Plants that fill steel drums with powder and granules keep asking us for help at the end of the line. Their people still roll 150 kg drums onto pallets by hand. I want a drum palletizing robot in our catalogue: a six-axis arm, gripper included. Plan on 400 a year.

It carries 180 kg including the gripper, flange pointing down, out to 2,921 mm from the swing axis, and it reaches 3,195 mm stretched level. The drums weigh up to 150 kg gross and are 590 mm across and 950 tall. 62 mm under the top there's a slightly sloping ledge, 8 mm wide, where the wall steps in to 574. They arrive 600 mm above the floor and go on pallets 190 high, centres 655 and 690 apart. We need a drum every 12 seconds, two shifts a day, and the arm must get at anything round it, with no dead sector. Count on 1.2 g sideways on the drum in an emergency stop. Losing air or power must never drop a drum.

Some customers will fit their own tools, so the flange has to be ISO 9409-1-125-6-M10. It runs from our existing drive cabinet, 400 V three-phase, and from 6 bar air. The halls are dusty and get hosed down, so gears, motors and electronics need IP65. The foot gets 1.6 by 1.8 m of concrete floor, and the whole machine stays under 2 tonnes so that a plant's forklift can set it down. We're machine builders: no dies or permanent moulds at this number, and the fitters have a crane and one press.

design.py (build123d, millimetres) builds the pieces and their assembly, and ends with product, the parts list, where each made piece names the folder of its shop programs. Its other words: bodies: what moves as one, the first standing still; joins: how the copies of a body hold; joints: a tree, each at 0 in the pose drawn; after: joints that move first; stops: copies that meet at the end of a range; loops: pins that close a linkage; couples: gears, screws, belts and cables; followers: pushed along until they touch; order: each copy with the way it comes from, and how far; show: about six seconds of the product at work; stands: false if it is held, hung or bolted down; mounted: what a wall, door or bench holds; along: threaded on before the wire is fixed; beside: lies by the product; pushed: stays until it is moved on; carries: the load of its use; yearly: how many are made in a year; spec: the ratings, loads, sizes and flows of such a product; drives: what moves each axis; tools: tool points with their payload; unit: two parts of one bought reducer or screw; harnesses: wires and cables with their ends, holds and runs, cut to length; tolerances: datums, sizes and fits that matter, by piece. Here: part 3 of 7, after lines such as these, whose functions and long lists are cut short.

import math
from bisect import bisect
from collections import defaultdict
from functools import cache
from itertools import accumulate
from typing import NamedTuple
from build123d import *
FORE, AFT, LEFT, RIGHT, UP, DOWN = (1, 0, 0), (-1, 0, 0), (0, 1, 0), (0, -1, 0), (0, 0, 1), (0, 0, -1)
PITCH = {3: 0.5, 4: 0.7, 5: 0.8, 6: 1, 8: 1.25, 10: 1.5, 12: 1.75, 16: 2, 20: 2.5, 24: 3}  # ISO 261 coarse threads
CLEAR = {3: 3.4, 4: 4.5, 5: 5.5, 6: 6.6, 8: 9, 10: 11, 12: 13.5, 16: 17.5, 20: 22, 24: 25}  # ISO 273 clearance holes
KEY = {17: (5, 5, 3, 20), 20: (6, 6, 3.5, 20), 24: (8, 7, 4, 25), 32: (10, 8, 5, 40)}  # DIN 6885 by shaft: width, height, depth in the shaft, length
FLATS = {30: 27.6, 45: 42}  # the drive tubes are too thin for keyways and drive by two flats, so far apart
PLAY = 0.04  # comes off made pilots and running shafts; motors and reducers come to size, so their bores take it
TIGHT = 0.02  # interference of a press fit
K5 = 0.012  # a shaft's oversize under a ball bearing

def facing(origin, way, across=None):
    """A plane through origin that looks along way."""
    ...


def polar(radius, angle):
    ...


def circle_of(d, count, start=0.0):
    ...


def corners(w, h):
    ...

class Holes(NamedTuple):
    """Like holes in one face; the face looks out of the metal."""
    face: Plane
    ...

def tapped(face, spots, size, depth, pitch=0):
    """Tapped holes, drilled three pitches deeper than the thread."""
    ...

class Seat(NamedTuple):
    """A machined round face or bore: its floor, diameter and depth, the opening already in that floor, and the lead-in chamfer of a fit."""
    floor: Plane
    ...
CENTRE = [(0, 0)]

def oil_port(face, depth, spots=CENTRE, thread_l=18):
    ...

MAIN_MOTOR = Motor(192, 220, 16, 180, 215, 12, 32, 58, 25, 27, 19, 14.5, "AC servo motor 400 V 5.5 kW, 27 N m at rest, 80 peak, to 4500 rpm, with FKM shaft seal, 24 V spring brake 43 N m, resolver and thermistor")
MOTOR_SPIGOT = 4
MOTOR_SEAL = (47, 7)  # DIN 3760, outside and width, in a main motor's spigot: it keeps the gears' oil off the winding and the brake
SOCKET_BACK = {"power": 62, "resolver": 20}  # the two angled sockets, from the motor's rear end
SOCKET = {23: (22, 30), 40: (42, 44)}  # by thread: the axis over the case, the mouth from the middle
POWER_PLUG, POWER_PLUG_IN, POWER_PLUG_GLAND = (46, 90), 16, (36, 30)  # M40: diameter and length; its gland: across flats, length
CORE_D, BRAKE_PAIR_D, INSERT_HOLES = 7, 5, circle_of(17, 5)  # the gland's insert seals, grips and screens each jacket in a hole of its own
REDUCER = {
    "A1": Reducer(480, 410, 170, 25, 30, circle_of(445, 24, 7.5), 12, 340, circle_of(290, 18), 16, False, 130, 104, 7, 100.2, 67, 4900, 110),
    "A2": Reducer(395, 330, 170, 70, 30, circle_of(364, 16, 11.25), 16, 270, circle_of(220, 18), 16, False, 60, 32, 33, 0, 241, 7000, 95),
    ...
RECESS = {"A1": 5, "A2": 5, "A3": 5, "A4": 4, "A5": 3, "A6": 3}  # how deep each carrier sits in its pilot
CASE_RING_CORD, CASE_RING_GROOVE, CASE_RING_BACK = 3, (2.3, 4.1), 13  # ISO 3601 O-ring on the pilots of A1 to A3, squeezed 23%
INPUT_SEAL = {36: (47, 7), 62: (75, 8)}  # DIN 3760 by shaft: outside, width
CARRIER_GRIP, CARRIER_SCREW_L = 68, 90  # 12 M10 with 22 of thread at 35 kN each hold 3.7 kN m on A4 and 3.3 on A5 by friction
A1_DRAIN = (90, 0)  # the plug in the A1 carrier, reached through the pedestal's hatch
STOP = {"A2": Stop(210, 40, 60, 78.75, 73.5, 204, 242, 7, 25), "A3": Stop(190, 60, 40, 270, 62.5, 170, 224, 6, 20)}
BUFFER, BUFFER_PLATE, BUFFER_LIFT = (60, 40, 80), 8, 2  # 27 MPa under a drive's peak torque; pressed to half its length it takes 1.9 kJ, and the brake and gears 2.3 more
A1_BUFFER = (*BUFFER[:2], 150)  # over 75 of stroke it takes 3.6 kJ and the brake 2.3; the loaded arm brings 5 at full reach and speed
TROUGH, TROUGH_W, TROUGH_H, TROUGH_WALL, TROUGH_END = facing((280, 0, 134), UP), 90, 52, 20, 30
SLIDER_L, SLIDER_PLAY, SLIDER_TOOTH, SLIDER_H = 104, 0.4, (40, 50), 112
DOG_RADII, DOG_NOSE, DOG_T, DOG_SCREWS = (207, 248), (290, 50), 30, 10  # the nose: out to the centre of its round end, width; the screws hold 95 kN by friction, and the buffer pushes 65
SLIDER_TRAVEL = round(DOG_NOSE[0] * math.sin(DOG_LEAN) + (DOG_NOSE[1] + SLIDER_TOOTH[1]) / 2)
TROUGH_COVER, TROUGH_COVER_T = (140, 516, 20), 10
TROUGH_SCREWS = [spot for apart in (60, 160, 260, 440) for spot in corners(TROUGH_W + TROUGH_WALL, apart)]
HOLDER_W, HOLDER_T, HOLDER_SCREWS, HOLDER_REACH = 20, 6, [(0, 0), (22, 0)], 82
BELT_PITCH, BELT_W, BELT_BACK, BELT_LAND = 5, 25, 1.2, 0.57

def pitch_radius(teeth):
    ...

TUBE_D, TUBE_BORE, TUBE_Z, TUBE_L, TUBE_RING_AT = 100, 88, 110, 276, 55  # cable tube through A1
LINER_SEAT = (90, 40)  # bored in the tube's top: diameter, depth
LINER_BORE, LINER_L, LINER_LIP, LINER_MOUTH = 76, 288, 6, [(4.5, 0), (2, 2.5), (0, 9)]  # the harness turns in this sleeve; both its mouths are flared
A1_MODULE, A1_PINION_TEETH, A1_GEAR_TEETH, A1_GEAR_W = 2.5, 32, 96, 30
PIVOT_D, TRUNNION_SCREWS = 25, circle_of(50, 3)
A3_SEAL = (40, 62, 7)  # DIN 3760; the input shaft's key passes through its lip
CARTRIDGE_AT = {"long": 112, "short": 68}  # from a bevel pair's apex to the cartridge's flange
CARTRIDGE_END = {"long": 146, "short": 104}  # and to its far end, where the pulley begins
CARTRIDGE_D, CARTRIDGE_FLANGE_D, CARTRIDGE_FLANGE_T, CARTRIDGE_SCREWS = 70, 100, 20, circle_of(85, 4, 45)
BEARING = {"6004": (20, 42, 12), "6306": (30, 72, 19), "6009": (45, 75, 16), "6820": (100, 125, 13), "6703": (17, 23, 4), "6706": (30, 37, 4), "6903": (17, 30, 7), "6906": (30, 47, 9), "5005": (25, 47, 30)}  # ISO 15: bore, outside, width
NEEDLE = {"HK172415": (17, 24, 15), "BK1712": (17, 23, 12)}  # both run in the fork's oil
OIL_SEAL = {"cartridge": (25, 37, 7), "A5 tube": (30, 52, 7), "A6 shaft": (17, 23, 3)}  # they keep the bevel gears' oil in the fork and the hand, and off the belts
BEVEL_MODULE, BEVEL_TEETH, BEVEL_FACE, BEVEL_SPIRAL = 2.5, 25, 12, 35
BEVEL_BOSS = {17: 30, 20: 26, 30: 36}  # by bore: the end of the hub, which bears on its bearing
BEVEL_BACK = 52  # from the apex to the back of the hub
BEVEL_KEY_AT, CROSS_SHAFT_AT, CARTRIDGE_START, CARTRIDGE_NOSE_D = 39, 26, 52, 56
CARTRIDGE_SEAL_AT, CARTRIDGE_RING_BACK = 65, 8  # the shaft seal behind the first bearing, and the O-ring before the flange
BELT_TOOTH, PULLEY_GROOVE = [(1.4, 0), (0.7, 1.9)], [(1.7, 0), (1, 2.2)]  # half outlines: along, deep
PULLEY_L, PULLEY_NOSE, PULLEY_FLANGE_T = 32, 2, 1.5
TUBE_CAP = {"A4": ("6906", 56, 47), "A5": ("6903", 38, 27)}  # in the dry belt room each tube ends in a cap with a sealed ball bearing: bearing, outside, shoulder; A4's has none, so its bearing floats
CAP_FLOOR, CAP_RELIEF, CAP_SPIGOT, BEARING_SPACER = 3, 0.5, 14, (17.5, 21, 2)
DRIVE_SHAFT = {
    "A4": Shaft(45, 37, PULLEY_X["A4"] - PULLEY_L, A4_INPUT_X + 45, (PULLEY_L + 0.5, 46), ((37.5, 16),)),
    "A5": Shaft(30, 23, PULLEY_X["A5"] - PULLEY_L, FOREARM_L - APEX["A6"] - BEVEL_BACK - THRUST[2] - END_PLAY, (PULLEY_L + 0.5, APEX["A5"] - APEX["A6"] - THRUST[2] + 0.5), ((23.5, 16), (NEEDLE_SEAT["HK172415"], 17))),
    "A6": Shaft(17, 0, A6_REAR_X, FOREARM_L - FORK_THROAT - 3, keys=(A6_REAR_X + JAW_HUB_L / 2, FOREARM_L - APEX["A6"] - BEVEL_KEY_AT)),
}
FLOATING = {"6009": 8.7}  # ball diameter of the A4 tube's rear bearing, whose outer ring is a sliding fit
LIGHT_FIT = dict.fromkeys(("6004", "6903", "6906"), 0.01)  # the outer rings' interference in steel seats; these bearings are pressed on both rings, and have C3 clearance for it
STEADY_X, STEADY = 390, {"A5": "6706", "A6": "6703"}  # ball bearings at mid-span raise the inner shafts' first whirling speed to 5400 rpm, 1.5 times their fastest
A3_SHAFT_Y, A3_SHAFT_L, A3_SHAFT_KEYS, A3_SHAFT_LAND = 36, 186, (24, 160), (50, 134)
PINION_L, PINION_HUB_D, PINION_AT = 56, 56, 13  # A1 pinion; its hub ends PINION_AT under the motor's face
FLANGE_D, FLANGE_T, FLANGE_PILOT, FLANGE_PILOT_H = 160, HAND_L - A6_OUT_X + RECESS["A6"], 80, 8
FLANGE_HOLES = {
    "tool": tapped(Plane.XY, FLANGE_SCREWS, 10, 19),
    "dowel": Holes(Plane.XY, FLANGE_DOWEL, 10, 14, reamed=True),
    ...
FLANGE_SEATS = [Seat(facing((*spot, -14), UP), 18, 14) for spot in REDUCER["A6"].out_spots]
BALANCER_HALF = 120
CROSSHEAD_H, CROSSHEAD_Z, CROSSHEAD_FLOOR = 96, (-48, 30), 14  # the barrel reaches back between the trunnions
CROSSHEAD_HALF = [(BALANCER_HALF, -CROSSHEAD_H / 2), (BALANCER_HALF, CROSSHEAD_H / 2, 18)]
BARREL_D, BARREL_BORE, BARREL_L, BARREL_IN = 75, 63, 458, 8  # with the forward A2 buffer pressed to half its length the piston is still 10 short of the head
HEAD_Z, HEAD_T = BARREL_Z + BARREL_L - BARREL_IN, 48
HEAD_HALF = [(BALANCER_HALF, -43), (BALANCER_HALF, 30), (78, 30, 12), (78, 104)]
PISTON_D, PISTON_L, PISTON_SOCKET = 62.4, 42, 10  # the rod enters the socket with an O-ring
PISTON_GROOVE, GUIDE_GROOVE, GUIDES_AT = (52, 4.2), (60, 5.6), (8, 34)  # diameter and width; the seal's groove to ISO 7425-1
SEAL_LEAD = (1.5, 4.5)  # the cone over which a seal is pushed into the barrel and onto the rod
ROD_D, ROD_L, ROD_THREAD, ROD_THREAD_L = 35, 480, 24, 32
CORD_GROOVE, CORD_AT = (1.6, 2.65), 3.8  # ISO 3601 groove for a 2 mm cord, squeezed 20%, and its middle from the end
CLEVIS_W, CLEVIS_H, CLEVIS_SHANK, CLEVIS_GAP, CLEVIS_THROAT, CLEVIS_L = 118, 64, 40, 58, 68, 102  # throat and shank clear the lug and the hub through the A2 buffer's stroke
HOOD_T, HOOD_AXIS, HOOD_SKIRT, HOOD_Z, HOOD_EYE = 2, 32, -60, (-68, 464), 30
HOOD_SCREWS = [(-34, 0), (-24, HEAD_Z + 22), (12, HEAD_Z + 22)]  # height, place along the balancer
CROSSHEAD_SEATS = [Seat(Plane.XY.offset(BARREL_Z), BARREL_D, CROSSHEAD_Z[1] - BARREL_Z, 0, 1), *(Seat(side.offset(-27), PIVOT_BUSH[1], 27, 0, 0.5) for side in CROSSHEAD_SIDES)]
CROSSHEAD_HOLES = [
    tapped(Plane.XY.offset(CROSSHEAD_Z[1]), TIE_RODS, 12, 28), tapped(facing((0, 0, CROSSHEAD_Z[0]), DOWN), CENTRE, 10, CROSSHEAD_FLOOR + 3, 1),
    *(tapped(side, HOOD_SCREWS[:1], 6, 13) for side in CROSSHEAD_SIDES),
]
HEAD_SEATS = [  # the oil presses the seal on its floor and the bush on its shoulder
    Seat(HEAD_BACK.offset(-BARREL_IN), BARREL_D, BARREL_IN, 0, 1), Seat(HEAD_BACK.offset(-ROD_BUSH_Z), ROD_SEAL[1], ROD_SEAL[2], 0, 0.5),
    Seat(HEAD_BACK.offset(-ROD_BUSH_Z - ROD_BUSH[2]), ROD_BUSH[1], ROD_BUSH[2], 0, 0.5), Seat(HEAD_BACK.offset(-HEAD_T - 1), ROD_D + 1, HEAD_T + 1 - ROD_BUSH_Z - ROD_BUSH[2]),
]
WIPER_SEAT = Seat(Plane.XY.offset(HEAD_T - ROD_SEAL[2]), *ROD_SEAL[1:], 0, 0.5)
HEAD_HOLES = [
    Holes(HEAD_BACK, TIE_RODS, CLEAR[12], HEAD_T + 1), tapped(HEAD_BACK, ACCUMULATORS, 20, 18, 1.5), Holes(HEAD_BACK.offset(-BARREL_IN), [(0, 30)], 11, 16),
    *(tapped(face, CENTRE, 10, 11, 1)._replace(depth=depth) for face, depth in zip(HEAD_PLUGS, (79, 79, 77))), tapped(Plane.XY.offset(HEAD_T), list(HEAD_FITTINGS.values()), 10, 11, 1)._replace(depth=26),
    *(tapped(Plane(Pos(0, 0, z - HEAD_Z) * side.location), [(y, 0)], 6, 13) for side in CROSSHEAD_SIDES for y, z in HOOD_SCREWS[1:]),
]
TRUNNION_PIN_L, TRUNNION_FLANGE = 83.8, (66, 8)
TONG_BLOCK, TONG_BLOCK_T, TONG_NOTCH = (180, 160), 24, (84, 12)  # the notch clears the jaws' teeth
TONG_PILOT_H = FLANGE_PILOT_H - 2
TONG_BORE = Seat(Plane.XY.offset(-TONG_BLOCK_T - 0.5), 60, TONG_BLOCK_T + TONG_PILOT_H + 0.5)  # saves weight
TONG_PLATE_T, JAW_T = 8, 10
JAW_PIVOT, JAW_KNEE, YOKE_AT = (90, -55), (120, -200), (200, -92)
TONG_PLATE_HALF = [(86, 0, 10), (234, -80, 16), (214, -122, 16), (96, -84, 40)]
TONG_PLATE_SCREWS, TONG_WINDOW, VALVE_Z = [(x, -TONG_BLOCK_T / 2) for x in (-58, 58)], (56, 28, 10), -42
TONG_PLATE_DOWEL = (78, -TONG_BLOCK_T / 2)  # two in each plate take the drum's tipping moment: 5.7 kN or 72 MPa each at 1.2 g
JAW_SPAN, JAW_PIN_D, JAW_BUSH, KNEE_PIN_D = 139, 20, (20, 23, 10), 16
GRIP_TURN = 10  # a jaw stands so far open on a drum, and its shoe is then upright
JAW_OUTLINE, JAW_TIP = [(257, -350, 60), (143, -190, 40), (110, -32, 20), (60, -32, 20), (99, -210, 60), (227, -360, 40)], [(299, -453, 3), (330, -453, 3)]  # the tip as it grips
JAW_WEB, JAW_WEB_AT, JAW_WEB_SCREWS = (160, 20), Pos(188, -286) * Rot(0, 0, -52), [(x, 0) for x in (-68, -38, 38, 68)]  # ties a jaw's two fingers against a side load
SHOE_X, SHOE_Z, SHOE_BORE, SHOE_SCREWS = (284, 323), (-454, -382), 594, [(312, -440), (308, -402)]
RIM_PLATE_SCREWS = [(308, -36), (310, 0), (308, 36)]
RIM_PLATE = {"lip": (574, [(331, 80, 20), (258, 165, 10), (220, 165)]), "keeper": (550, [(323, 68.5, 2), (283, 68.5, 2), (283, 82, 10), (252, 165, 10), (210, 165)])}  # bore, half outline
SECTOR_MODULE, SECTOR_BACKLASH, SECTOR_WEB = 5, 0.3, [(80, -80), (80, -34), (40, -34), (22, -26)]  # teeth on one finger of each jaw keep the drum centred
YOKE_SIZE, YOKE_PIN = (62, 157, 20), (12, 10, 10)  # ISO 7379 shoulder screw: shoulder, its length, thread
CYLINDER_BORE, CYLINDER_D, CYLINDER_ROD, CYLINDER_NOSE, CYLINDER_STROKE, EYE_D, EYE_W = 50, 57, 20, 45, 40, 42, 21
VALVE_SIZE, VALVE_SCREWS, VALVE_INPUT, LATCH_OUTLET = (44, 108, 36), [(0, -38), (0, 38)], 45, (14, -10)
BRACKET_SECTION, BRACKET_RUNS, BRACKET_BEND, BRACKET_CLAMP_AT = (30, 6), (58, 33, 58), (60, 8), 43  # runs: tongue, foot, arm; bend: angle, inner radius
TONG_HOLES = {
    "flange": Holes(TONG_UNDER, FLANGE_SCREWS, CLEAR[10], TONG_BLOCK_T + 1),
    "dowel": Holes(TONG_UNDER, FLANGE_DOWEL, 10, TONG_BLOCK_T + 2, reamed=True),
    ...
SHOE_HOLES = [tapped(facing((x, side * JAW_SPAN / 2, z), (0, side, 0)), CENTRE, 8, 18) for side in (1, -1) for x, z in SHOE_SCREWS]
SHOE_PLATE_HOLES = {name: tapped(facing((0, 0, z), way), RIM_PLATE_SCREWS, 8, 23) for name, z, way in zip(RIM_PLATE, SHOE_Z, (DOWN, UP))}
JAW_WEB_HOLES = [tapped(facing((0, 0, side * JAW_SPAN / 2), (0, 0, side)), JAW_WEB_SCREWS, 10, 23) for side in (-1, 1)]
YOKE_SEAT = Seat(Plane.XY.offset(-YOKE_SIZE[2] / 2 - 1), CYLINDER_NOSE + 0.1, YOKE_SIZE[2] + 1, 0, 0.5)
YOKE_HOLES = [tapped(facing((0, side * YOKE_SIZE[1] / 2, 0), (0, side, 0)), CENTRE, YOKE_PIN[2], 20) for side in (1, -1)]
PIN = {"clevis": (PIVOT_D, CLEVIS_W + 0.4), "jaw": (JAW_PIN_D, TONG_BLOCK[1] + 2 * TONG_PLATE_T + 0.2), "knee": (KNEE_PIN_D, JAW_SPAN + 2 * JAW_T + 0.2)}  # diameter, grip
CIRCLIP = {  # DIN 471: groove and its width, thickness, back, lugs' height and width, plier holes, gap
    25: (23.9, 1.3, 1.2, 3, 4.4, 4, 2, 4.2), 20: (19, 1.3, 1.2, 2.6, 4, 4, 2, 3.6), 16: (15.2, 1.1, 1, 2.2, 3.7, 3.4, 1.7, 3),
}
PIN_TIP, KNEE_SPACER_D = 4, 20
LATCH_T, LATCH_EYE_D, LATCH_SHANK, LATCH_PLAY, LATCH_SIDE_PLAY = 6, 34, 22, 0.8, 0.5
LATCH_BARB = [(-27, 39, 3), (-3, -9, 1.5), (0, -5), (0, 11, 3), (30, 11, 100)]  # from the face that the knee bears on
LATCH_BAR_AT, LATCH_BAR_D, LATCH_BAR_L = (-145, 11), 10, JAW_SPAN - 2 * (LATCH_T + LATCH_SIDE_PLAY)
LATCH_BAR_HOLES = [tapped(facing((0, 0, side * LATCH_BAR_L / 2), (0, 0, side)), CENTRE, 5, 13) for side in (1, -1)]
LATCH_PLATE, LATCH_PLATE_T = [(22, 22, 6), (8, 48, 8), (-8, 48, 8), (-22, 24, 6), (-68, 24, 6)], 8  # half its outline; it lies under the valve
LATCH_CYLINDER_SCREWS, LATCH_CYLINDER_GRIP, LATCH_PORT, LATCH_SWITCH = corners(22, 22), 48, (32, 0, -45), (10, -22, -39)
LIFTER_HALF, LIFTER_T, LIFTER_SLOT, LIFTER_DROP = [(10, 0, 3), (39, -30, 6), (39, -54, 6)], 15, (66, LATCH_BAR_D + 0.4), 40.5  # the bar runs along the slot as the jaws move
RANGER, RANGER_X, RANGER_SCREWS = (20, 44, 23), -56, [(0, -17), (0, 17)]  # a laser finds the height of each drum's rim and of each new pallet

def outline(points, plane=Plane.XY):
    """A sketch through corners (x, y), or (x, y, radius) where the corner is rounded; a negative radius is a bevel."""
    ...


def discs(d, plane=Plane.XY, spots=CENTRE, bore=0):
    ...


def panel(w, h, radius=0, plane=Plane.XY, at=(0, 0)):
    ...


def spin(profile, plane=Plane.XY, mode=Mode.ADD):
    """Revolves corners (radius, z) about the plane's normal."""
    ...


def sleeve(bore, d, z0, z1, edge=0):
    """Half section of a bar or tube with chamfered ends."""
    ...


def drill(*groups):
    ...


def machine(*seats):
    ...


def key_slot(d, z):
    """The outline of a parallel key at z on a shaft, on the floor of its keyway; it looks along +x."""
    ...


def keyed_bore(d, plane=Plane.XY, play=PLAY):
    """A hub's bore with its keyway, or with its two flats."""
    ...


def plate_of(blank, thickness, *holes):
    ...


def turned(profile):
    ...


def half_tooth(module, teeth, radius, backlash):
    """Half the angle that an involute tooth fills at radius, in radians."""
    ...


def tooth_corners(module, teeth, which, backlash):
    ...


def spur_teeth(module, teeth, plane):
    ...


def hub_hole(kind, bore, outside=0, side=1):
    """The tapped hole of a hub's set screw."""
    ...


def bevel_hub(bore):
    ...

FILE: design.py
def make_a1_pinion():
    with BuildPart() as pinion:
        extrude(spur_teeth(A1_MODULE, A1_PINION_TEETH, Plane.XY), A1_GEAR_W + 2)
        extrude(discs(PINION_HUB_D), PINION_L)
        extrude(keyed_bore(MAIN_MOTOR.shaft), PINION_L, mode=Mode.SUBTRACT)
        drill(hub_hole("pinion", MAIN_MOTOR.shaft))
    return pinion.part


def cord_groove(d, z, groove=CORD_GROOVE):
    spin(sleeve(d - 2 * groove[0], d + 1, z - groove[1] / 2, z + groove[1] / 2), mode=Mode.SUBTRACT)


def make_cable_tube():
    with BuildPart() as tube:
        spin(sleeve(TUBE_BORE, TUBE_D + 3 * TIGHT, 0, TUBE_L, 1))
        machine(Seat(Plane.XY.offset(TUBE_L - LINER_SEAT[1]), *LINER_SEAT, 0, 1))
        cord_groove(TUBE_D, TUBE_RING_AT)
    return tube.part


def make_cable_liner():
    r, land, bore, lip = TUBE_BORE / 2 - 0.5, LINER_SEAT[0] / 2 + 2 * TIGHT, LINER_BORE / 2, TUBE_D / 2 - 1
    inside = [(bore + flare, LINER_LIP - deep) for flare, deep in LINER_MOUTH] + [(bore + flare, deep - LINER_L) for flare, deep in LINER_MOUTH[::-1]]
    return turned([(r - 0.5, -LINER_L), (r, 2 - LINER_L), (r, 1 - LINER_SEAT[1]), (land, 5 - LINER_SEAT[1]), (land, 0), (lip, 0), (lip, LINER_LIP), *inside])


def a3_shaft_profile():
    r, land, (z0, z1) = MAIN_MOTOR.shaft / 2, A3_SEAL[0] / 2, A3_SHAFT_LAND
    return [(r - 1, 0), (r, 1), (r, z0), (land, z0), (land, z1 - 3), (land - 1, z1), (r, z1), (r, A3_SHAFT_L - 1), (r - 1, A3_SHAFT_L)]


def make_a3_shaft():
    with BuildPart() as shaft:
        spin(solid_of(a3_shaft_profile()))
        for z in A3_SHAFT_KEYS:
            extrude(key_slot(MAIN_MOTOR.shaft, z), 10, mode=Mode.SUBTRACT)
    return shaft.part


def flats_of(axis):
    """From where to where a tube has its flats."""
    s = DRIVE_SHAFT[axis]
    return [(end, end + way * length) for end, way, length in zip((s.rear, s.front), (1, -1), s.flats)]


def tube_seats(axis):
    s = DRIVE_SHAFT[axis]
    return [(d, *sorted((end, end + way * deep))) for end, way, (d, deep) in zip((s.rear, s.front), (1, -1), s.seats)]


def make_drive_shaft(axis):
    s = DRIVE_SHAFT[axis]
    with BuildPart() as shaft:
        spin(sleeve(s.bore, s.d, s.rear, s.front, 0.5))
        for seat in tube_seats(axis):
            spin(sleeve(0, *seat), mode=Mode.SUBTRACT)
        for end, shoulder in flats_of(axis):
            for side in (1, -1):
                extrude(panel(s.d, s.d, plane=Plane.XY.offset(end), at=(0, side * (FLATS[s.d] + s.d) / 2)), shoulder - end, mode=Mode.SUBTRACT)
        for z in s.keys:
            extrude(key_slot(s.d, z), 10, mode=Mode.SUBTRACT)
    return shaft.part


def cap_profiles(axis):
    """Outside and bore of a tube's cap, from its spigot; the tube ends at z = 0."""
    bearing, d, shoulder = TUBE_CAP[axis]
    shaft, seat, width = BEARING[bearing]
    spigot, end, way, floor = (DRIVE_SHAFT[axis].seats[0][0] + TIGHT) / 2, CAP_FLOOR + width, shaft / 2 + 1, CAP_FLOOR - CAP_RELIEF
    outside = [(spigot - 0.5, -CAP_SPIGOT), (spigot, 1 - CAP_SPIGOT), (spigot, 0), (d / 2, 0), (d / 2, end - 0.5), (d / 2 - 0.5, end)]
    ledge = [(shoulder / 2, CAP_FLOOR), (seat / 2, CAP_FLOOR)] * (shoulder < seat)
    return outside, [(way, -CAP_SPIGOT), (way, floor), (shoulder / 2, floor), *ledge, (seat / 2, end - 0.5), (seat / 2 + 0.5, end)]


def make_tube_cap(axis):
    outside, bore = cap_profiles(axis)
    return turned(outside + bore[::-1])


def make_bearing_spacer():
    bore, d, width = BEARING_SPACER
    return turned(sleeve(bore, d, 0, width))


def cross_shaft_profile(size):
    bore, _, width = BEARING["6004"]
    r, land, z0, z1, tip = (bore + K5) / 2, OIL_SEAL["cartridge"][0] / 2, CARTRIDGE_START + width, CARTRIDGE_END[size] - width, CARTRIDGE_END[size] + PULLEY_L
    return [(r - 1, CROSS_SHAFT_AT), (r, CROSS_SHAFT_AT + 1), (r, z0), (land, z0), (land, z1 - 2.5), (land - 0.8, z1), (r, z1), (r, tip - 1), (r - 1, tip)]


def cross_shaft_keys(size):
    return BEVEL_KEY_AT, CARTRIDGE_END[size] + PULLEY_L / 2


def solid_of(profile):
    return [(0, profile[0][1]), *profile, (0, profile[-1][1])]


def make_cross_shaft(size):
    with BuildPart() as shaft:
        spin(solid_of(cross_shaft_profile(size)))
        for z in cross_shaft_keys(size):
            extrude(key_slot(20, z), 10, mode=Mode.SUBTRACT)
    return shaft.part


def cartridge_profiles(size):
    """Outside and bore, from the gear's end."""
    _, seat, width = BEARING["6004"]
    z0, z1, z3 = CARTRIDGE_START, CARTRIDGE_AT[size], CARTRIDGE_END[size]
    z2, pilot, flange, nose, r = z1 + CARTRIDGE_FLANGE_T, (CARTRIDGE_D - PLAY) / 2, (CARTRIDGE_FLANGE_D + TIGHT) / 2, CARTRIDGE_NOSE_D / 2, seat / 2
    (deep, wide), seal, floor = CORD_GROOVE, OIL_SEAL["cartridge"][1] / 2, CARTRIDGE_SEAL_AT + OIL_SEAL["cartridge"][2]
    groove = [(pilot - sunk, z1 - CARTRIDGE_RING_BACK + side * wide / 2) for sunk, side in ((0, -1), (deep, -1), (deep, 1), (0, 1))]
    outside = [(pilot - 1, z0), (pilot, z0 + 1), *groove, (pilot, z1), (flange, z1), (flange, z2 - 0.5), (flange - 0.5, z2), (nose, z2), (nose, z3)]
    return outside, [(r + 0.5, z0), (r, z0 + 0.5), (r, z0 + width), (seal + 0.4, z0 + width), (seal, CARTRIDGE_SEAL_AT), (seal, floor), (r - 4, floor), (r - 4, z3 - width), (r, z3 - width), (r, z3 - 0.5), (r + 0.5, z3)]


def cartridge_holes(size):
    return Holes(Plane.XY.offset(CARTRIDGE_AT[size] + CARTRIDGE_FLANGE_T), CARTRIDGE_SCREWS, CLEAR[6], CARTRIDGE_FLANGE_T + 1)


def make_cartridge(size):
    outside, bore = cartridge_profiles(size)
    with BuildPart() as cartridge:
        spin(outside + bore[::-1])
        drill(cartridge_holes(size))
    return cartridge.part


def make_tool_flange():
    with BuildPart() as flange:
        spin(sleeve(30, FLANGE_D, -FLANGE_T, 0, 1))
        machine(Seat(Plane.XY.offset(-FLANGE_PILOT_H), FLANGE_PILOT, FLANGE_PILOT_H, 0, 0.5), Seat(facing((0, 0, RECESS["A6"] - FLANGE_T), DOWN), REDUCER["A6"].carrier_d + PLAY, RECESS["A6"], 0, 0.5), *FLANGE_SEATS)
        drill(*FLANGE_HOLES.values())
    return flange.part


def stud(size, shoulder, way, length):
    """Profile of a threaded end with its relief, from the shoulder outward."""
    r, root, relief = size / 2, size / 2 - 0.75 * PITCH[size], 2 * PITCH[size]
    return [(root, shoulder), (root, shoulder + way * relief), (r, shoulder + way * relief), (r, shoulder + way * (length - 2)), (r - 2, shoulder + way * length)]


def stop_outline(axis):
    s, inner = STOP[axis], REDUCER[axis].pilot / 2 + 1.5
    head, neck = s.radius + s.wide / 2 + 2, s.half - 26
    with BuildSketch() as shape:
        with BuildLine():
            CenterArc((0, 0), inner, -s.half, 2 * s.half)
            CenterArc((0, 0), s.waist, -neck, 2 * neck)
            for side in (1, -1):
                Polyline(*(polar(r, side * a) for r, a in ((inner, s.half), (head, s.half), (head, s.half - 8), (s.waist, neck))))
        make_face()
        fillet([shape.vertices().sort_by_distance((*polar(s.waist, side * neck), 0))[0] for side in (1, -1)], 30)
    return shape.sketch


def case_spots(axis, count):
    """So many of a reducer's case screws, about +x."""
    spots = REDUCER[axis].case_spots
    return [polar(math.hypot(*spots[0]), 360 / len(spots) * (k - (count - 1) / 2)) for k in range(count)]


def stop_holes(axis):
    s = STOP[axis]
    ends = [facing((*polar(s.radius, side * s.half), BUFFER_LIFT + s.high / 2), (*polar(1, side * (s.half + 90)), 0), UP if s.high > s.wide else (*polar(1, side * s.half), 0)) for side in (1, -1)]
    through = Holes(Plane.XY.offset(s.high), case_spots(axis, s.screws), CLEAR[REDUCER[axis].case_screw], s.high + 1)
    return through, [tapped(face, CENTRE, 10, 20) for face in ends]


def stop_counterbores(axis):
    return stop_holes(axis)[0]._replace(d=1.5 * REDUCER[axis].case_screw + 2, depth=STOP[axis].high - STOP[axis].grip)


def make_stop_block(axis):
    (through, ends), sunk = stop_holes(axis), stop_counterbores(axis)
    with BuildPart() as block:
        extrude(stop_outline(axis), STOP[axis].high, dir=UP)
        extrude(discs(sunk.d, sunk.face, sunk.spots), -sunk.depth, mode=Mode.SUBTRACT)
        drill(through, *ends)
    return block.part


def dog_blank():
    (inner, outer), (long, wide), half = DOG_RADII, DOG_NOSE, 180 * DOG_SCREWS / len(REDUCER["A1"].case_spots)
    with BuildSketch() as blank:
        Circle(outer)
        add(outline([(0, 0), *(polar(2 * outer, side * half) for side in (-1, 0, 1))]), mode=Mode.INTERSECT)
        SlotCenterPoint((long / 2, 0), (long, 0), wide)
        Circle(inner, mode=Mode.SUBTRACT)
        fillet(blank.vertices().sort_by_distance((outer, 0, 0))[:2], 8)
    return blank.sketch


def dog_holes():
    return Holes(Plane.XY.offset(DOG_T), case_spots("A1", DOG_SCREWS), CLEAR[REDUCER["A1"].case_screw], DOG_T + 2)


def make_stop_dog():
    return plate_of(dog_blank(), DOG_T, dog_holes())


def slider_outline():
    return panel(TROUGH_W - SLIDER_PLAY, SLIDER_L, 4)


def slider_holes():
    return [tapped(facing((0, side * SLIDER_L / 2, TROUGH_H / 2), (0, side, 0)), CENTRE, 10, 20) for side in (1, -1)]


def make_stop_slider():
    with BuildPart() as slider:
        extrude(slider_outline(), TROUGH_H - SLIDER_PLAY)
        extrude(panel(*SLIDER_TOOTH, 3), SLIDER_H)
        drill(*slider_holes())
    return slider.part


def trough_cover_blank():
    with BuildSketch() as blank:
        add(panel(*TROUGH_COVER))
        add(panel(SLIDER_TOOTH[0] + 3, SLIDER_TOOTH[1] + 2 * SLIDER_TRAVEL + A1_BUFFER[2] + 16, 3), mode=Mode.SUBTRACT)
        add(discs(CLEAR[10], spots=TROUGH_SCREWS), mode=Mode.SUBTRACT)
    return blank.sketch


def make_trough_cover():
    return plate_of(trough_cover_blank(), TROUGH_COVER_T)


def holder_blank():
    with BuildSketch() as blank:
        add(panel(HOLDER_REACH + HOLDER_W, HOLDER_W, 6, at=(HOLDER_REACH / 2, 0)))
        add(discs(CLEAR[6], spots=HOLDER_SCREWS), mode=Mode.SUBTRACT)
    return blank.sketch


def holder_thread():
    return tapped(Plane.XY.offset(HOLDER_T), [(HOLDER_REACH, 0)], 8, HOLDER_T + 3)


def make_gauge_holder():
    return plate_of(holder_blank(), HOLDER_T, holder_thread())


def pin_diameter(name):
    return PIN[name][0] + (K5 if name == "clevis" else -PLAY)


def make_pin(name):
    d, grip = PIN[name]
    r, (groove, width, *_) = pin_diameter(name) / 2, CIRCLIP[d]
    z, end = grip / 2, grip / 2 + width + PIN_TIP
    tip = [(r, z), (groove / 2, z), (groove / 2, z + width), (r, z + width), (r, end - 1), (r - 1, end)]
    return turned(solid_of([(radius, -at) for radius, at in tip[::-1]] + tip))


# ---------------------------------------------------------------- balancer


def make_crosshead():
    with BuildPart() as block:
        extrude(outline(both_sides(CROSSHEAD_HALF), Plane.XY.offset(CROSSHEAD_Z[0])), CROSSHEAD_Z[1] - CROSSHEAD_Z[0])
        machine(*CROSSHEAD_SEATS)
        drill(*CROSSHEAD_HOLES)
    return block.part


def both_sides(half):
    return [*half, *((-x, *rest) for x, *rest in half[::-1])]


def make_cylinder_head():
    with BuildPart() as head:
        extrude(outline(both_sides(HEAD_HALF)), HEAD_T)
        machine(*HEAD_SEATS, WIPER_SEAT)
        drill(*HEAD_HOLES)
    return head.part


def make_balancer_barrel():
    with BuildPart() as barrel:
        spin(sleeve(BARREL_BORE, BARREL_D - PLAY, 0, BARREL_L, 0.5))
        cord_groove(BARREL_D, BARREL_L - CORD_AT)
        spin(solid_of([(BARREL_BORE / 2, BARREL_L - SEAL_LEAD[1]), (BARREL_BORE / 2 + SEAL_LEAD[0], BARREL_L)]), mode=Mode.SUBTRACT)
    return barrel.part


def make_piston():
    with BuildPart() as piston:
        spin(sleeve(ROD_THREAD, PISTON_D, 0, PISTON_L, 1))
        for z, (groove, width) in ((PISTON_L / 2, PISTON_GROOVE), *((z, GUIDE_GROOVE) for z in GUIDES_AT)):
            spin(sleeve(groove, BARREL_BORE, z - width / 2, z + width / 2), mode=Mode.SUBTRACT)
        machine(Seat(Plane.XY.offset(PISTON_L - PISTON_SOCKET), ROD_D, PISTON_SOCKET, 0, 1))
    return piston.part


def make_piston_rod():
    r = (ROD_D - PLAY) / 2
    with BuildPart() as rod:
        spin(solid_of([*stud(ROD_THREAD, 0, -1, ROD_THREAD_L)[::-1], (r, 0), (r, ROD_L - SEAL_LEAD[1]), (r - SEAL_LEAD[0], ROD_L), *stud(ROD_THREAD, ROD_L, 1, ROD_THREAD_L)]))
        cord_groove(ROD_D, CORD_AT)
    return rod.part


def clevis_thread():
    return tapped(facing((0, 0, -CLEVIS_L), DOWN), CENTRE, ROD_THREAD, CLEVIS_L - CLEVIS_THROAT + 7)


def clevis_outline():
    h = CLEVIS_H / 2
    return both_sides([(CLEVIS_SHANK / 2, -CLEVIS_L), (h, -12), (h, h + 2, h - 2)])


def make_rod_clevis():
    with BuildPart() as clevis:
        extrude(outline(clevis_outline(), Plane.YZ), CLEVIS_W / 2, both=True)
        extrude(panel(CLEVIS_GAP, 2 * CLEVIS_THROAT, 10, Plane.XZ), CLEVIS_H, both=True, mode=Mode.SUBTRACT)
        extrude(discs(BEARING["5005"][1], Plane.YZ), CLEVIS_W, both=True, mode=Mode.SUBTRACT)
        drill(clevis_thread())
    return clevis.part


def trunnion_profile():
    (d, t), r = TRUNNION_FLANGE, (PIVOT_D - PLAY) / 2
    return [(r - 1, -TRUNNION_PIN_L), (r, 1 - TRUNNION_PIN_L), (r, 0), (d / 2, 0), (d / 2, t)]


def trunnion_holes():
    return Holes(Plane.XY.offset(TRUNNION_FLANGE[1]), TRUNNION_SCREWS, CLEAR[6], TRUNNION_FLANGE[1] + 1)


def make_trunnion_pin():
    with BuildPart() as pin:
        spin(solid_of(trunnion_profile()))
        drill(trunnion_holes())
    return pin.part


def arch(radius, plane=Plane.XY):
    with BuildSketch(plane) as shape:
        with BuildLine():
            Polyline((-radius, HOOD_AXIS), (-radius, HOOD_SKIRT), (radius, HOOD_SKIRT), (radius, HOOD_AXIS))
            ThreePointArc((radius, HOOD_AXIS), (0, HOOD_AXIS + radius), (-radius, HOOD_AXIS))
        make_face()
    return shape.sketch


def make_balancer_hood():
    rear = Plane.XY.offset(HOOD_Z[0])
    with BuildPart() as hood:
        extrude(arch(BALANCER_HALF + HOOD_T, rear), HOOD_Z[1] - HOOD_Z[0])
        extrude(arch(BALANCER_HALF, rear), HOOD_Z[1] - HOOD_Z[0], mode=Mode.SUBTRACT)
        extrude(discs(HOOD_EYE, Plane.YZ), 2 * BALANCER_HALF, both=True, mode=Mode.SUBTRACT)
        extrude(discs(CLEAR[6], Plane.YZ, HOOD_SCREWS), 2 * BALANCER_HALF, both=True, mode=Mode.SUBTRACT)
    return hood.part


def make_hood_end():
    return plate_of(arch(BALANCER_HALF + HOOD_T), HOOD_T)


# ---------------------------------------------------------------- drum tong


def tong_block_outline():
    (x, y), (w, deep) = corners(*TONG_BLOCK)[0], TONG_NOTCH
    return both_sides([(x, y), (x, -y), (w / 2, -y), (w / 2, deep - y, 10)])


def make_tong_block():
    with BuildPart() as block:
        extrude(outline(tong_block_outline()), -TONG_BLOCK_T)
        extrude(discs(FLANGE_PILOT - PLAY), TONG_PILOT_H)
        chamfer(block.faces().sort_by(Axis.Z)[-1].edges(), 0.5)
        machine(TONG_BORE)
        drill(*TONG_HOLES.values())
    return block.part


def tong_plate_blank():
    with BuildSketch() as blank:
        add(outline(both_sides(TONG_PLATE_HALF)))
        add(discs(CLEAR[10], spots=TONG_PLATE_SCREWS), mode=Mode.SUBTRACT)
        add(panel(*TONG_WINDOW, at=(0, VALVE_Z)), mode=Mode.SUBTRACT)
    return blank.sketch


def tong_plate_holes():
    top = Plane.XY.offset(TONG_PLATE_T)
    return [Holes(top, both_sides([at]), d, TONG_PLATE_T + 3, reamed=True) for at, d in ((JAW_PIVOT, JAW_PIN_D), (YOKE_AT, YOKE_PIN[0]), (TONG_PLATE_DOWEL, 10))]


def make_tong_plate():
    return plate_of(tong_plate_blank(), TONG_PLATE_T, *tong_plate_holes())


def jaw_holes():
    return [Holes(Plane.XY.offset(JAW_T), [at], d, JAW_T + 3, reamed=True) for at, d in ((JAW_PIVOT, JAW_BUSH[1]), (JAW_KNEE, KNEE_PIN_D))]


def about_pivot(spot, angle):
    """Where a point of a jaw comes to lie as the jaw opens by angle."""
    x, z = spot[0] - JAW_PIVOT[0], spot[1] - JAW_PIVOT[1]
    x, z = polar(math.hypot(x, z), math.degrees(math.atan2(z, x)) + angle)
    return x + JAW_PIVOT[0], z + JAW_PIVOT[1]


def finger_blank(side=None):
    """With a side it has five teeth, those of the right jaw half a pitch on from the left's."""
    teeth = 2 * JAW_PIVOT[0] // SECTOR_MODULE
    with BuildSketch() as blank:
        add(outline(JAW_OUTLINE + [(*about_pivot(corner, -GRIP_TURN), corner[2]) for corner in JAW_TIP]))
        if side:
            rim = tooth_corners(SECTOR_MODULE, teeth, [teeth / 2 + k - 0.5 * (side == "right") for k in range(-2, 3)], SECTOR_BACKLASH)
            add(outline([(x + JAW_PIVOT[0], z + JAW_PIVOT[1]) for x, z in rim] + SECTOR_WEB))
        add(discs(CLEAR[8], spots=[about_pivot(spot, -GRIP_TURN) for spot in SHOE_SCREWS]), mode=Mode.SUBTRACT)
        add(discs(CLEAR[10], Plane(JAW_WEB_AT), JAW_WEB_SCREWS), mode=Mode.SUBTRACT)
    return blank.sketch


def make_jaw_finger(side=None):
    return plate_of(finger_blank(side), JAW_T, *jaw_holes())


def shoe_outline():
    with BuildSketch() as shape:
        add(panel(SHOE_X[1] - SHOE_X[0], JAW_SPAN, at=(sum(SHOE_X) / 2, 0)))
        Circle(SHOE_BORE / 2, mode=Mode.SUBTRACT)
    return shape.sketch


def make_jaw_shoe():
    with BuildPart() as shoe:
        extrude(Plane.XY.offset(SHOE_Z[0]) * shoe_outline(), SHOE_Z[1] - SHOE_Z[0])
        drill(*SHOE_HOLES, *SHOE_PLATE_HOLES.values())
    return shoe.part


def rim_plate_blank(name):
    bore, half = RIM_PLATE[name]
    with BuildSketch() as blank:
        add(outline([(x, side * y, *radius) for side in (1, -1) for x, y, *radius in half[::side]]))
        Circle(bore / 2, mode=Mode.SUBTRACT)
        fillet(blank.vertices().group_by(Axis.X)[0], 4)
        add(discs(CLEAR[8], spots=RIM_PLATE_SCREWS), mode=Mode.SUBTRACT)
    return blank.sketch


def make_rim_plate(name):
    return plate_of(rim_plate_blank(name), JAW_T)


def make_jaw_web():
    with BuildPart() as web:
        Box(*JAW_WEB, JAW_SPAN)
        drill(*JAW_WEB_HOLES)
    return web.part


def make_cylinder_yoke():
    with BuildPart() as yoke:
        Box(*YOKE_SIZE)
        machine(YOKE_SEAT)
        drill(*YOKE_HOLES)
    return yoke.part


def knee_spacer_length():
    return (JAW_SPAN - EYE_W) / 2 - 0.2


def make_knee_spacer():
    return turned(sleeve(KNEE_PIN_D, KNEE_SPACER_D - 2 * PLAY, 0, knee_spacer_length()))


def latch_hook_blank():
    face = -2 * about_pivot(JAW_KNEE, GRIP_TURN)[0] - KNEE_SPACER_D / 2 - LATCH_PLAY
    with BuildSketch() as blank:
        add(outline([(0, -LATCH_SHANK / 2), (0, LATCH_SHANK / 2), *((face + x, *rest) for x, *rest in LATCH_BARB)]))
        Circle(LATCH_EYE_D / 2)
        fillet(blank.vertices().sort_by_distance((-LATCH_EYE_D / 2, 0, 0))[:2], 20)
        add(discs(CLEAR[5], spots=[LATCH_BAR_AT]), mode=Mode.SUBTRACT)
    return blank.sketch


def latch_eye():
    return Holes(Plane.XY.offset(LATCH_T), CENTRE, KNEE_SPACER_D, LATCH_T + 3, reamed=True)


def make_latch_hook():
    return plate_of(latch_hook_blank(), LATCH_T, latch_eye())


def make_latch_bar():
    with BuildPart() as bar:
        Cylinder(LATCH_BAR_D / 2, LATCH_BAR_L)
        drill(*LATCH_BAR_HOLES)
    return bar.part


def lifter_slot():
    with BuildSketch() as slot:
        with Locations((0, -LIFTER_DROP)):
            SlotOverall(*LIFTER_SLOT)
    return slot.sketch


def lifter_thread():
    return tapped(facing((0, 0, 0), LEFT), CENTRE, 8, 18)


def make_latch_lifter():
    with BuildPart() as lifter:
        extrude(outline(both_sides(LIFTER_HALF)), LIFTER_T / 2, both=True)
        extrude(lifter_slot(), LIFTER_T, both=True, mode=Mode.SUBTRACT)
        drill(lifter_thread())
    return lifter.part


def latch_plate_blank():
    return outline([(x, side * y, radius) for side in (1, -1) for x, y, radius in LATCH_PLATE[::side]])


def latch_plate_holes():
    under = facing((0, 0, 0), DOWN)
    return Holes(under, VALVE_SCREWS, CLEAR[5], LATCH_PLATE_T + 1), *(tapped(under, spots, 4, LATCH_PLATE_T + 2) for spots in (LATCH_CYLINDER_SCREWS, [(RANGER_X + x, y) for x, y in RANGER_SCREWS]))


def make_latch_plate():
    return plate_of(latch_plate_blank(), LATCH_PLATE_T, *latch_plate_holes())


def bracket_holes():
    """Those of the foot, and the clamp's in the arm."""
    (_, t), (angle, radius) = BRACKET_SECTION, BRACKET_BEND
    arm = Pos(BRACKET_RUNS[1], 0, t + radius) * Rot(0, -angle, 0) * Pos(BRACKET_CLAMP_AT, 0, -radius)
    return Holes(Plane.XY.offset(t), HOLDER_SCREWS, CLEAR[6], t + 1), Holes(Plane(arm), CENTRE, CLEAR[8], t + 1)


def make_lead_bracket():
    (w, t), (tongue, foot, arm), (angle, radius) = BRACKET_SECTION, BRACKET_RUNS, BRACKET_BEND
    with BuildPart() as bracket:
        with BuildLine(Plane.XZ):
            Line((-tongue, t / 2), (foot, t / 2))
            bend = CenterArc((foot, t + radius), radius + t / 2, -90, angle)
            PolarLine(bend @ 1, arm, angle)
        sweep(panel(w, t, plane=Plane.YZ.offset(-tongue), at=(0, t / 2)))
        drill(*bracket_holes())
    return bracket.part


# ---------------------------------------------------------------- bought: motors and reducers; cranks, spur stages and balls are left out


def motor_stations(m):
    """Along the motor: front bearing, winding, rear bearing, brake, resolver."""
    return [(round(a * m.length), round(b * m.length)) for a, b in ((0.02, 0.09), (0.12, 0.6), (0.63, 0.69), (0.7, 0.85), (0.87, 0.96))]


def motor_socket(m, kind):
    """Its thread and its mouth; a main motor's 6 mm2 cores need the contacts of an M40 plug."""
    size = 40 if (m, kind) == (MAIN_MOTOR, "power") else 23
    up, out = SOCKET[size]
    return size, facing((-out, m.side / 2 + up, m.length - SOCKET_BACK[kind]), AFT)

def make_power_plug():
    (d, length), (flats, gland) = POWER_PLUG, POWER_PLUG_GLAND
    with BuildPart() as plug:
        spin(sleeve(0, d, -POWER_PLUG_IN, length - gland, 2))
        extrude(hexagon(flats, length - gland), gland - 8)
        spin(sleeve(0, flats - 2, length - gland, length, 2))
        extrude(discs(motor_socket(MAIN_MOTOR, "power")[0]), -POWER_PLUG_IN, mode=Mode.SUBTRACT)
        for hole, spots in ((CORE_D, INSERT_HOLES[:4]), (BRAKE_PAIR_D, INSERT_HOLES[4:])):
            extrude(discs(hole, Plane.XY.offset(length), spots), -gland, mode=Mode.SUBTRACT)
    return plug.part


def make_motor_case(m):
    front, winding, rear, brake, resolver = motor_stations(m)
    h, cut = m.side / 2, m.side * 0.24
    with BuildPart() as case:
        extrude(panel(m.side, m.side, m.side / 9), m.flange_t)
        spin(sleeve(0, m.pilot, -MOTOR_SPIGOT, 1, 0.5))
        spin(sleeve(m.pilot + 4, m.pilot + 9.4, -1, 1.6), mode=Mode.SUBTRACT)  # O-ring groove
        extrude(outline(both_sides([(cut / 2, -h, 6), (h, -cut / 2, 6), (h, cut / 2, 6), (cut / 2, h, 6)]), Plane.XY.offset(2)), m.length - 2)
        with BuildSketch(Plane.XY.offset(m.flange_t)):
            RectangleRounded(m.side - 6, m.side - 6, 12)
            with Locations(*circle_of(m.circle + m.side / 6, 4, 45)):
                Circle(m.side / 12 + 1.25 * m.screw, mode=Mode.SUBTRACT)
        extrude(amount=brake[1] - m.flange_t)
        chamfer(case.faces().sort_by(Axis.Z)[-1].edges(), 4)
        for size, mouth in (motor_socket(m, kind) for kind in SOCKET_BACK):
            up, out = SOCKET[size]
            extrude(panel(size + 5, size + 5, 4, facing((0, h - 4, mouth.origin.Z), LEFT)), up + size / 2 + 6)
            extrude(discs(size, mouth), -out)
        r, bore = m.shaft / 2 + 0.05, 0.38 * m.side
        spin(solid_of([(r, -MOTOR_SPIGOT), (r, front[0]), (m.shaft, front[0]), (m.shaft, front[1]), (bore, front[1]), (bore, rear[0]), (m.shaft, rear[0]), (m.shaft, brake[0]), (bore, brake[0]), (bore, brake[1]), (m.shaft, brake[1]), (m.shaft, resolver[1])]), mode=Mode.SUBTRACT)
        if m == MAIN_MOTOR:
            extrude(discs(MOTOR_SEAL[0], Plane.XY.offset(-MOTOR_SPIGOT)), MOTOR_SEAL[1], mode=Mode.SUBTRACT)
        extrude(discs(m.hole, spots=circle_of(m.circle, 4, 45)), m.flange_t, mode=Mode.SUBTRACT)
    return case.part


def make_motor_stator(m):
    z0, z1 = motor_stations(m)[1]
    a, b = 0.22 * m.side, 0.38 * m.side
    return turned([(a, z0 + 15), (a + 3, z0, 4), (b - 5, z0, 4), (b, z0 + 15), (b, z1 - 15), (b - 5, z1, 4), (a + 3, z1, 4), (a, z1 - 15)])


def make_motor_rotor(m):
    front, winding, rear, _, resolver = motor_stations(m)
    with BuildPart() as rotor:
        spin(sleeve(0, m.shaft, -m.shaft_l, resolver[1] - 1, 1))
        spin(sleeve(0, m.shaft + 8, front[1] + 0.1, rear[0] - 0.1))
        spin(sleeve(0, 0.44 * m.side - 2, winding[0] + 15, winding[1] - 15))
        extrude(key_slot(m.shaft, KEY[m.shaft][3] / 2 + 3 - m.shaft_l), KEY[m.shaft][1])
    return rotor.part


def grooved_ring(bore, d, z0, z1):
    """Half section of a ring with a recess in each face, as a shielded bearing has."""
    a, b = (0.7 * bore + 0.3 * d) / 2, (0.25 * bore + 0.75 * d) / 2
    return [(bore / 2, z0), (a, z0), (a, z0 + 1), (b, z0 + 1), (b, z0), (d / 2, z0), (d / 2, z1), (b, z1), (b, z1 - 1), (a, z1 - 1), (a, z1), (bore / 2, z1)]


def make_motor_ring(m, station):
    """0 and 2: the bearings; 3: the brake; 4: the resolver."""
    return turned(grooved_ring(m.shaft + 2 * PLAY, 0.76 * m.side if station == 3 else 2 * m.shaft, *motor_stations(m)[station]))


def reducer_layout(r):
    """The room of the discs (from, to), the main bearings' width, the case's bore and length, the pins' diameter."""
    return round(0.22 * r.length), round(0.66 * r.length), round(0.13 * r.length), round(0.92 * r.pilot), r.length - (10 if r.length > 100 else 8), round(r.pilot / 30)


def carrier_posts(r):
    return r.out_spots if r.through else circle_of(round(0.62 * r.pilot), 8, 22.5), round(r.pilot / 10)


def in_oil(r):
    return any(r is REDUCER[axis] for axis in ("A1", "A2", "A3"))


def make_reducer_case(r):
    z0, z1, _, bore, length, pin = reducer_layout(r)
    with BuildPart() as case:
        spin(sleeve(bore, r.pilot, 0, length, 1))
        spin(sleeve(bore, r.flange_d, r.flange_at, r.flange_at + r.flange_t, 1))
        extrude(discs(pin, Plane.XY.offset(z0), circle_of(bore, 40, 4.5)), z1 - z0)
        extrude(discs(CLEAR[r.case_screw], Plane.XY.offset(r.flange_at), r.case_spots), r.flange_t, mode=Mode.SUBTRACT)
        if in_oil(r):
            cord_groove(r.pilot, r.flange_at - CASE_RING_BACK, CASE_RING_GROOVE)
    return case.part


def carrier_threads(r):
    return tapped(Plane.XY.offset(r.length), r.out_spots, r.out_screw, round(1.8 * r.out_screw))


def drain_thread(r):
    return oil_port(Plane.XY.offset(r.length), r.length / 2, [A1_DRAIN])


def input_seals(r):
    """Where a sealed reducer's input has its seals; a hollow one has two."""
    return [] if in_oil(r) else [1, reducer_layout(r)[1]][:1 + bool(r.way)]


def make_reducer_carrier(r):
    z0, z1, *_ = reducer_layout(r)
    spots, post = carrier_posts(r)
    with BuildPart() as carrier:
        spin(sleeve(r.shaft_d + 2 * PLAY, r.carrier_d, 1, z0))
        spin(sleeve(0, r.shaft_d + 9, z0 - 3, z0), mode=Mode.SUBTRACT)
        spin(sleeve(r.way, r.carrier_d, z1, r.length, 0.5))
        extrude(discs(post, Plane.XY.offset(z0), spots), z1 - z0)
        for z in input_seals(r):
            d, width = INPUT_SEAL[r.shaft_d]
            extrude(discs(d, Plane.XY.offset(z)), width, mode=Mode.SUBTRACT)
        if r.through:
            extrude(discs(r.out_screw + 0.5, spots=spots), r.length, mode=Mode.SUBTRACT)
            extrude(discs(r.out_screw + 8, spots=spots), r.length - CARRIER_GRIP, mode=Mode.SUBTRACT)
        else:
            extrude(discs(r.out_screw, Plane.XY.offset(r.length), r.out_spots), -carrier_threads(r).tap_depth, mode=Mode.SUBTRACT)
        if r is REDUCER["A1"]:
            drill(drain_thread(r))
    return carrier.part


def make_cycloid_disc(r):
    z0, z1, _, bore, _, pin = reducer_layout(r)
    spots, post = carrier_posts(r)
    throw = pin / 6
    mean = (bore - pin) / 2 - 2 * throw - 0.3
    with BuildPart() as disc:
        with BuildSketch():
            with BuildLine(Plane.XY.shift_origin((throw, 0, 0))):
                for k in range(78):
                    ThreePointArc(*(polar(mean + rise * (-1) ** k, (k + step) * 360 / 78) for step, rise in ((0, 0), (0.5, throw), (1, 0))))
            make_face()
            add(discs(r.shaft_d + 2 * PLAY), mode=Mode.SUBTRACT)
            add(discs(post + 2 * throw + PLAY, spots=[(x + throw, y) for x, y in spots]), mode=Mode.SUBTRACT)
        extrude(amount=(z1 - z0) / 2 - 1)
    return disc.part


def make_main_bearing(r):
    _, _, width, bore, *_ = reducer_layout(r)
    return turned(grooved_ring(r.carrier_d + 2 * PLAY, bore, 0, width))


def make_lip_seal(bore, d, width):
    a, b = bore / 2, d / 2
    return turned([(a, 0), (b, 0), (b, width), (b - 1.5, width), (b - 1.5, width / 3), (a + 1.5, width / 3), (a + 1.5, width), (a, width)])


def make_output_seal(r):
    _, z1, width, bore, length, _ = reducer_layout(r)
    return make_lip_seal(r.carrier_d - 0.4, bore, min(length - z1 - width, 14))


def make_rear_seal(r):
    z0, _, width, bore, *_ = reducer_layout(r)
    return make_lip_seal(r.carrier_d - 0.4, bore, z0 - width - 1)


def make_input_seal(r):
    return make_lip_seal(r.shaft_d - 0.3, *INPUT_SEAL[r.shaft_d])


def make_shaft_seal(bore, d, width):
    return make_lip_seal(bore - 0.3, d + 0.2, width)


def a5_seal_seat():
    """In the far end of the hollow A4 input."""
    r, (_, d, width) = REDUCER["A4"], OIL_SEAL["A5 tube"]
    return Seat(Plane.XY.offset(input_seals(r)[1] + INPUT_SEAL[r.shaft_d][1] - 0.5 - width), d, width, lead=0.5)


def make_reducer_input(r):
    z0, z1, *_ = reducer_layout(r)
    with BuildPart() as shaft:
        spin(sleeve(0, r.shaft_d, -r.hub, z1 - 0.1))
        spin(sleeve(0, r.shaft_d + 8, z0 - 2.9, z0 - 0.1))  # thrust collar
        if r is REDUCER["A1"]:  # the hollow centre gear
            extrude(spur_teeth(A1_MODULE, A1_GEAR_TEETH, Plane.XY.offset(-r.hub)), -A1_GEAR_W)
            extrude(discs(r.bore), r.length, both=True, mode=Mode.SUBTRACT)
        elif r is REDUCER["A4"]:
            seat = a5_seal_seat()
            extrude(discs(r.shaft_d, seat.floor), seat.depth, both=True)
            extrude(keyed_bore(r.bore, play=-2 * TIGHT), r.length, mode=Mode.SUBTRACT)
            machine(seat)
        elif r.bore:
            extrude(keyed_bore(r.bore, Plane.XY.offset(-r.hub)), 56, mode=Mode.SUBTRACT)
        else:  # a keyed stub for the pulley
            spin(sleeve(0, 20, -r.hub - PULLEY_L, 0, 1))
            extrude(key_slot(20, -r.hub - PULLEY_L / 2), KEY[20][1])
    return shaft.part


# ---------------------------------------------------------------- bought: drive parts, seals, fittings and fasteners


def make_bearing_ring(name, outer):
    bore, d, width = BEARING[name]
    race = round(bore + 0.32 * (d - bore))
    if name in STEADY.values():  # both rings slide into place
        bond = TIGHT * (name == STEADY["A5"])  # room for the compound that sets its outer ring
        return turned(sleeve(race + PLAY, d - bond, 0, width, 0.2) if outer else sleeve(bore + TIGHT, race, 0, width))
    under = K5 * any(bore == shaft.d for shaft in DRIVE_SHAFT.values())  # on ground shafting the ring's own tolerance makes the fit
    with BuildPart() as ring:
        spin(sleeve(race + PLAY, d + LIGHT_FIT.get(name, TIGHT) * (name not in FLOATING), 0, width, 0.3) if outer else sleeve(bore - under, race, 0, width))
        if name in FLOATING:  # only its balls, in the inner ring's groove, keep the outer ring in place
            with Locations((0, 0, width / 2)):
                Torus((bore + d) / 4, FLOATING[name] / 2 + (0 if outer else PLAY), mode=Mode.ADD if outer else Mode.SUBTRACT)
    return ring.part


def make_needle_bearing(name):
    bore, d, width = NEEDLE[name]
    with BuildPart() as cup:
        spin(sleeve(bore + PLAY, d, 0, width, 0.3))
        if name.startswith("BK"):  # closed end
            extrude(discs(d - 1), 1)
    return cup.part


def make_bush(bore, d, length, play=0):
    return turned(sleeve(bore + play, d + 2 * TIGHT, 0, length, 0.3))


def make_bevel_gear(bore, hand):
    """hand: 1 for a right-hand spiral, -1 for a left-hand one."""
    slant = math.sqrt(0.5)
    heel = BEVEL_MODULE * BEVEL_TEETH / 2 / slant
    toe, back, hub = 1 - BEVEL_FACE / heel, BEVEL_BACK, bevel_hub(bore) / 2

    def cone(height, share=1.0):
        return share * slant * (heel + height), share * slant * (heel - height)

    def twist(share):
        return hand * math.degrees(math.tan(math.radians(BEVEL_SPIRAL)) / slant * math.log(share))

    heights = [BEVEL_MODULE * h for h in (-1.25, -0.5, 0.3, 1.1)]
    flank = [(h, 180 / BEVEL_TEETH - math.degrees(half_tooth(BEVEL_MODULE, BEVEL_TEETH / slant, heel + h, 0.15)) / slant) for h in heights]
    gap = [(h, -a) for h, a in flank] + flank[::-1]
    with BuildPart() as gear:
        spin([(0, cone(-4, toe)[1]), cone(-4, toe), cone(BEVEL_MODULE, toe), cone(BEVEL_MODULE), cone(-5), (hub, cone(-5)[1]), (hub, back - 2), (BEVEL_BOSS[bore] / 2, back - 2), (BEVEL_BOSS[bore] / 2, back), (0, back)])
        cutter = Solid.make_loft([Wire.make_polygon([(*polar(cone(h, share)[0], a + twist(share)), cone(h, share)[1]) for h, a in gap]) for share in (toe - 0.05, 0.8, 0.92, 1.05)])
        add([Rot(0, 0, (k + 0.5) * 360 / BEVEL_TEETH) * cutter for k in range(BEVEL_TEETH)], mode=Mode.SUBTRACT)
        extrude(keyed_bore(bore), back, mode=Mode.SUBTRACT)
        drill(hub_hole("bevel", bore))
    return gear.part


def pulley_hole(teeth, bore):
    return hub_hole("pulley", bore, 2 * (pitch_radius(teeth) - BELT_LAND))


def make_pulley(teeth, bore, flanged):
    r = pitch_radius(teeth) - BELT_LAND
    groove = [(-u, deep) for u, deep in PULLEY_GROOVE] + PULLEY_GROOVE[::-1]
    with BuildPart() as pulley:
        extrude(outline([polar(r - deep, 360 * k / teeth + math.degrees(u / r)) for k in range(teeth) for u, deep in groove], Plane.XY.offset(PULLEY_NOSE)), PULLEY_L - PULLEY_NOSE)
        extrude(discs(bore + 6), PULLEY_NOSE)
        if flanged:
            for z in (PULLEY_NOSE, PULLEY_L - PULLEY_FLANGE_T):
                extrude(discs(2 * r + 7, Plane.XY.offset(z)), PULLEY_FLANGE_T)
        else:  # a lead-in for the belt
            spin([(r - 3, PULLEY_NOSE), (r + 3, PULLEY_NOSE), (r + 3, PULLEY_NOSE + 5)], mode=Mode.SUBTRACT)
        extrude(keyed_bore(bore), PULLEY_L, mode=Mode.SUBTRACT)
        drill(pulley_hole(teeth, bore))
    return pulley.part
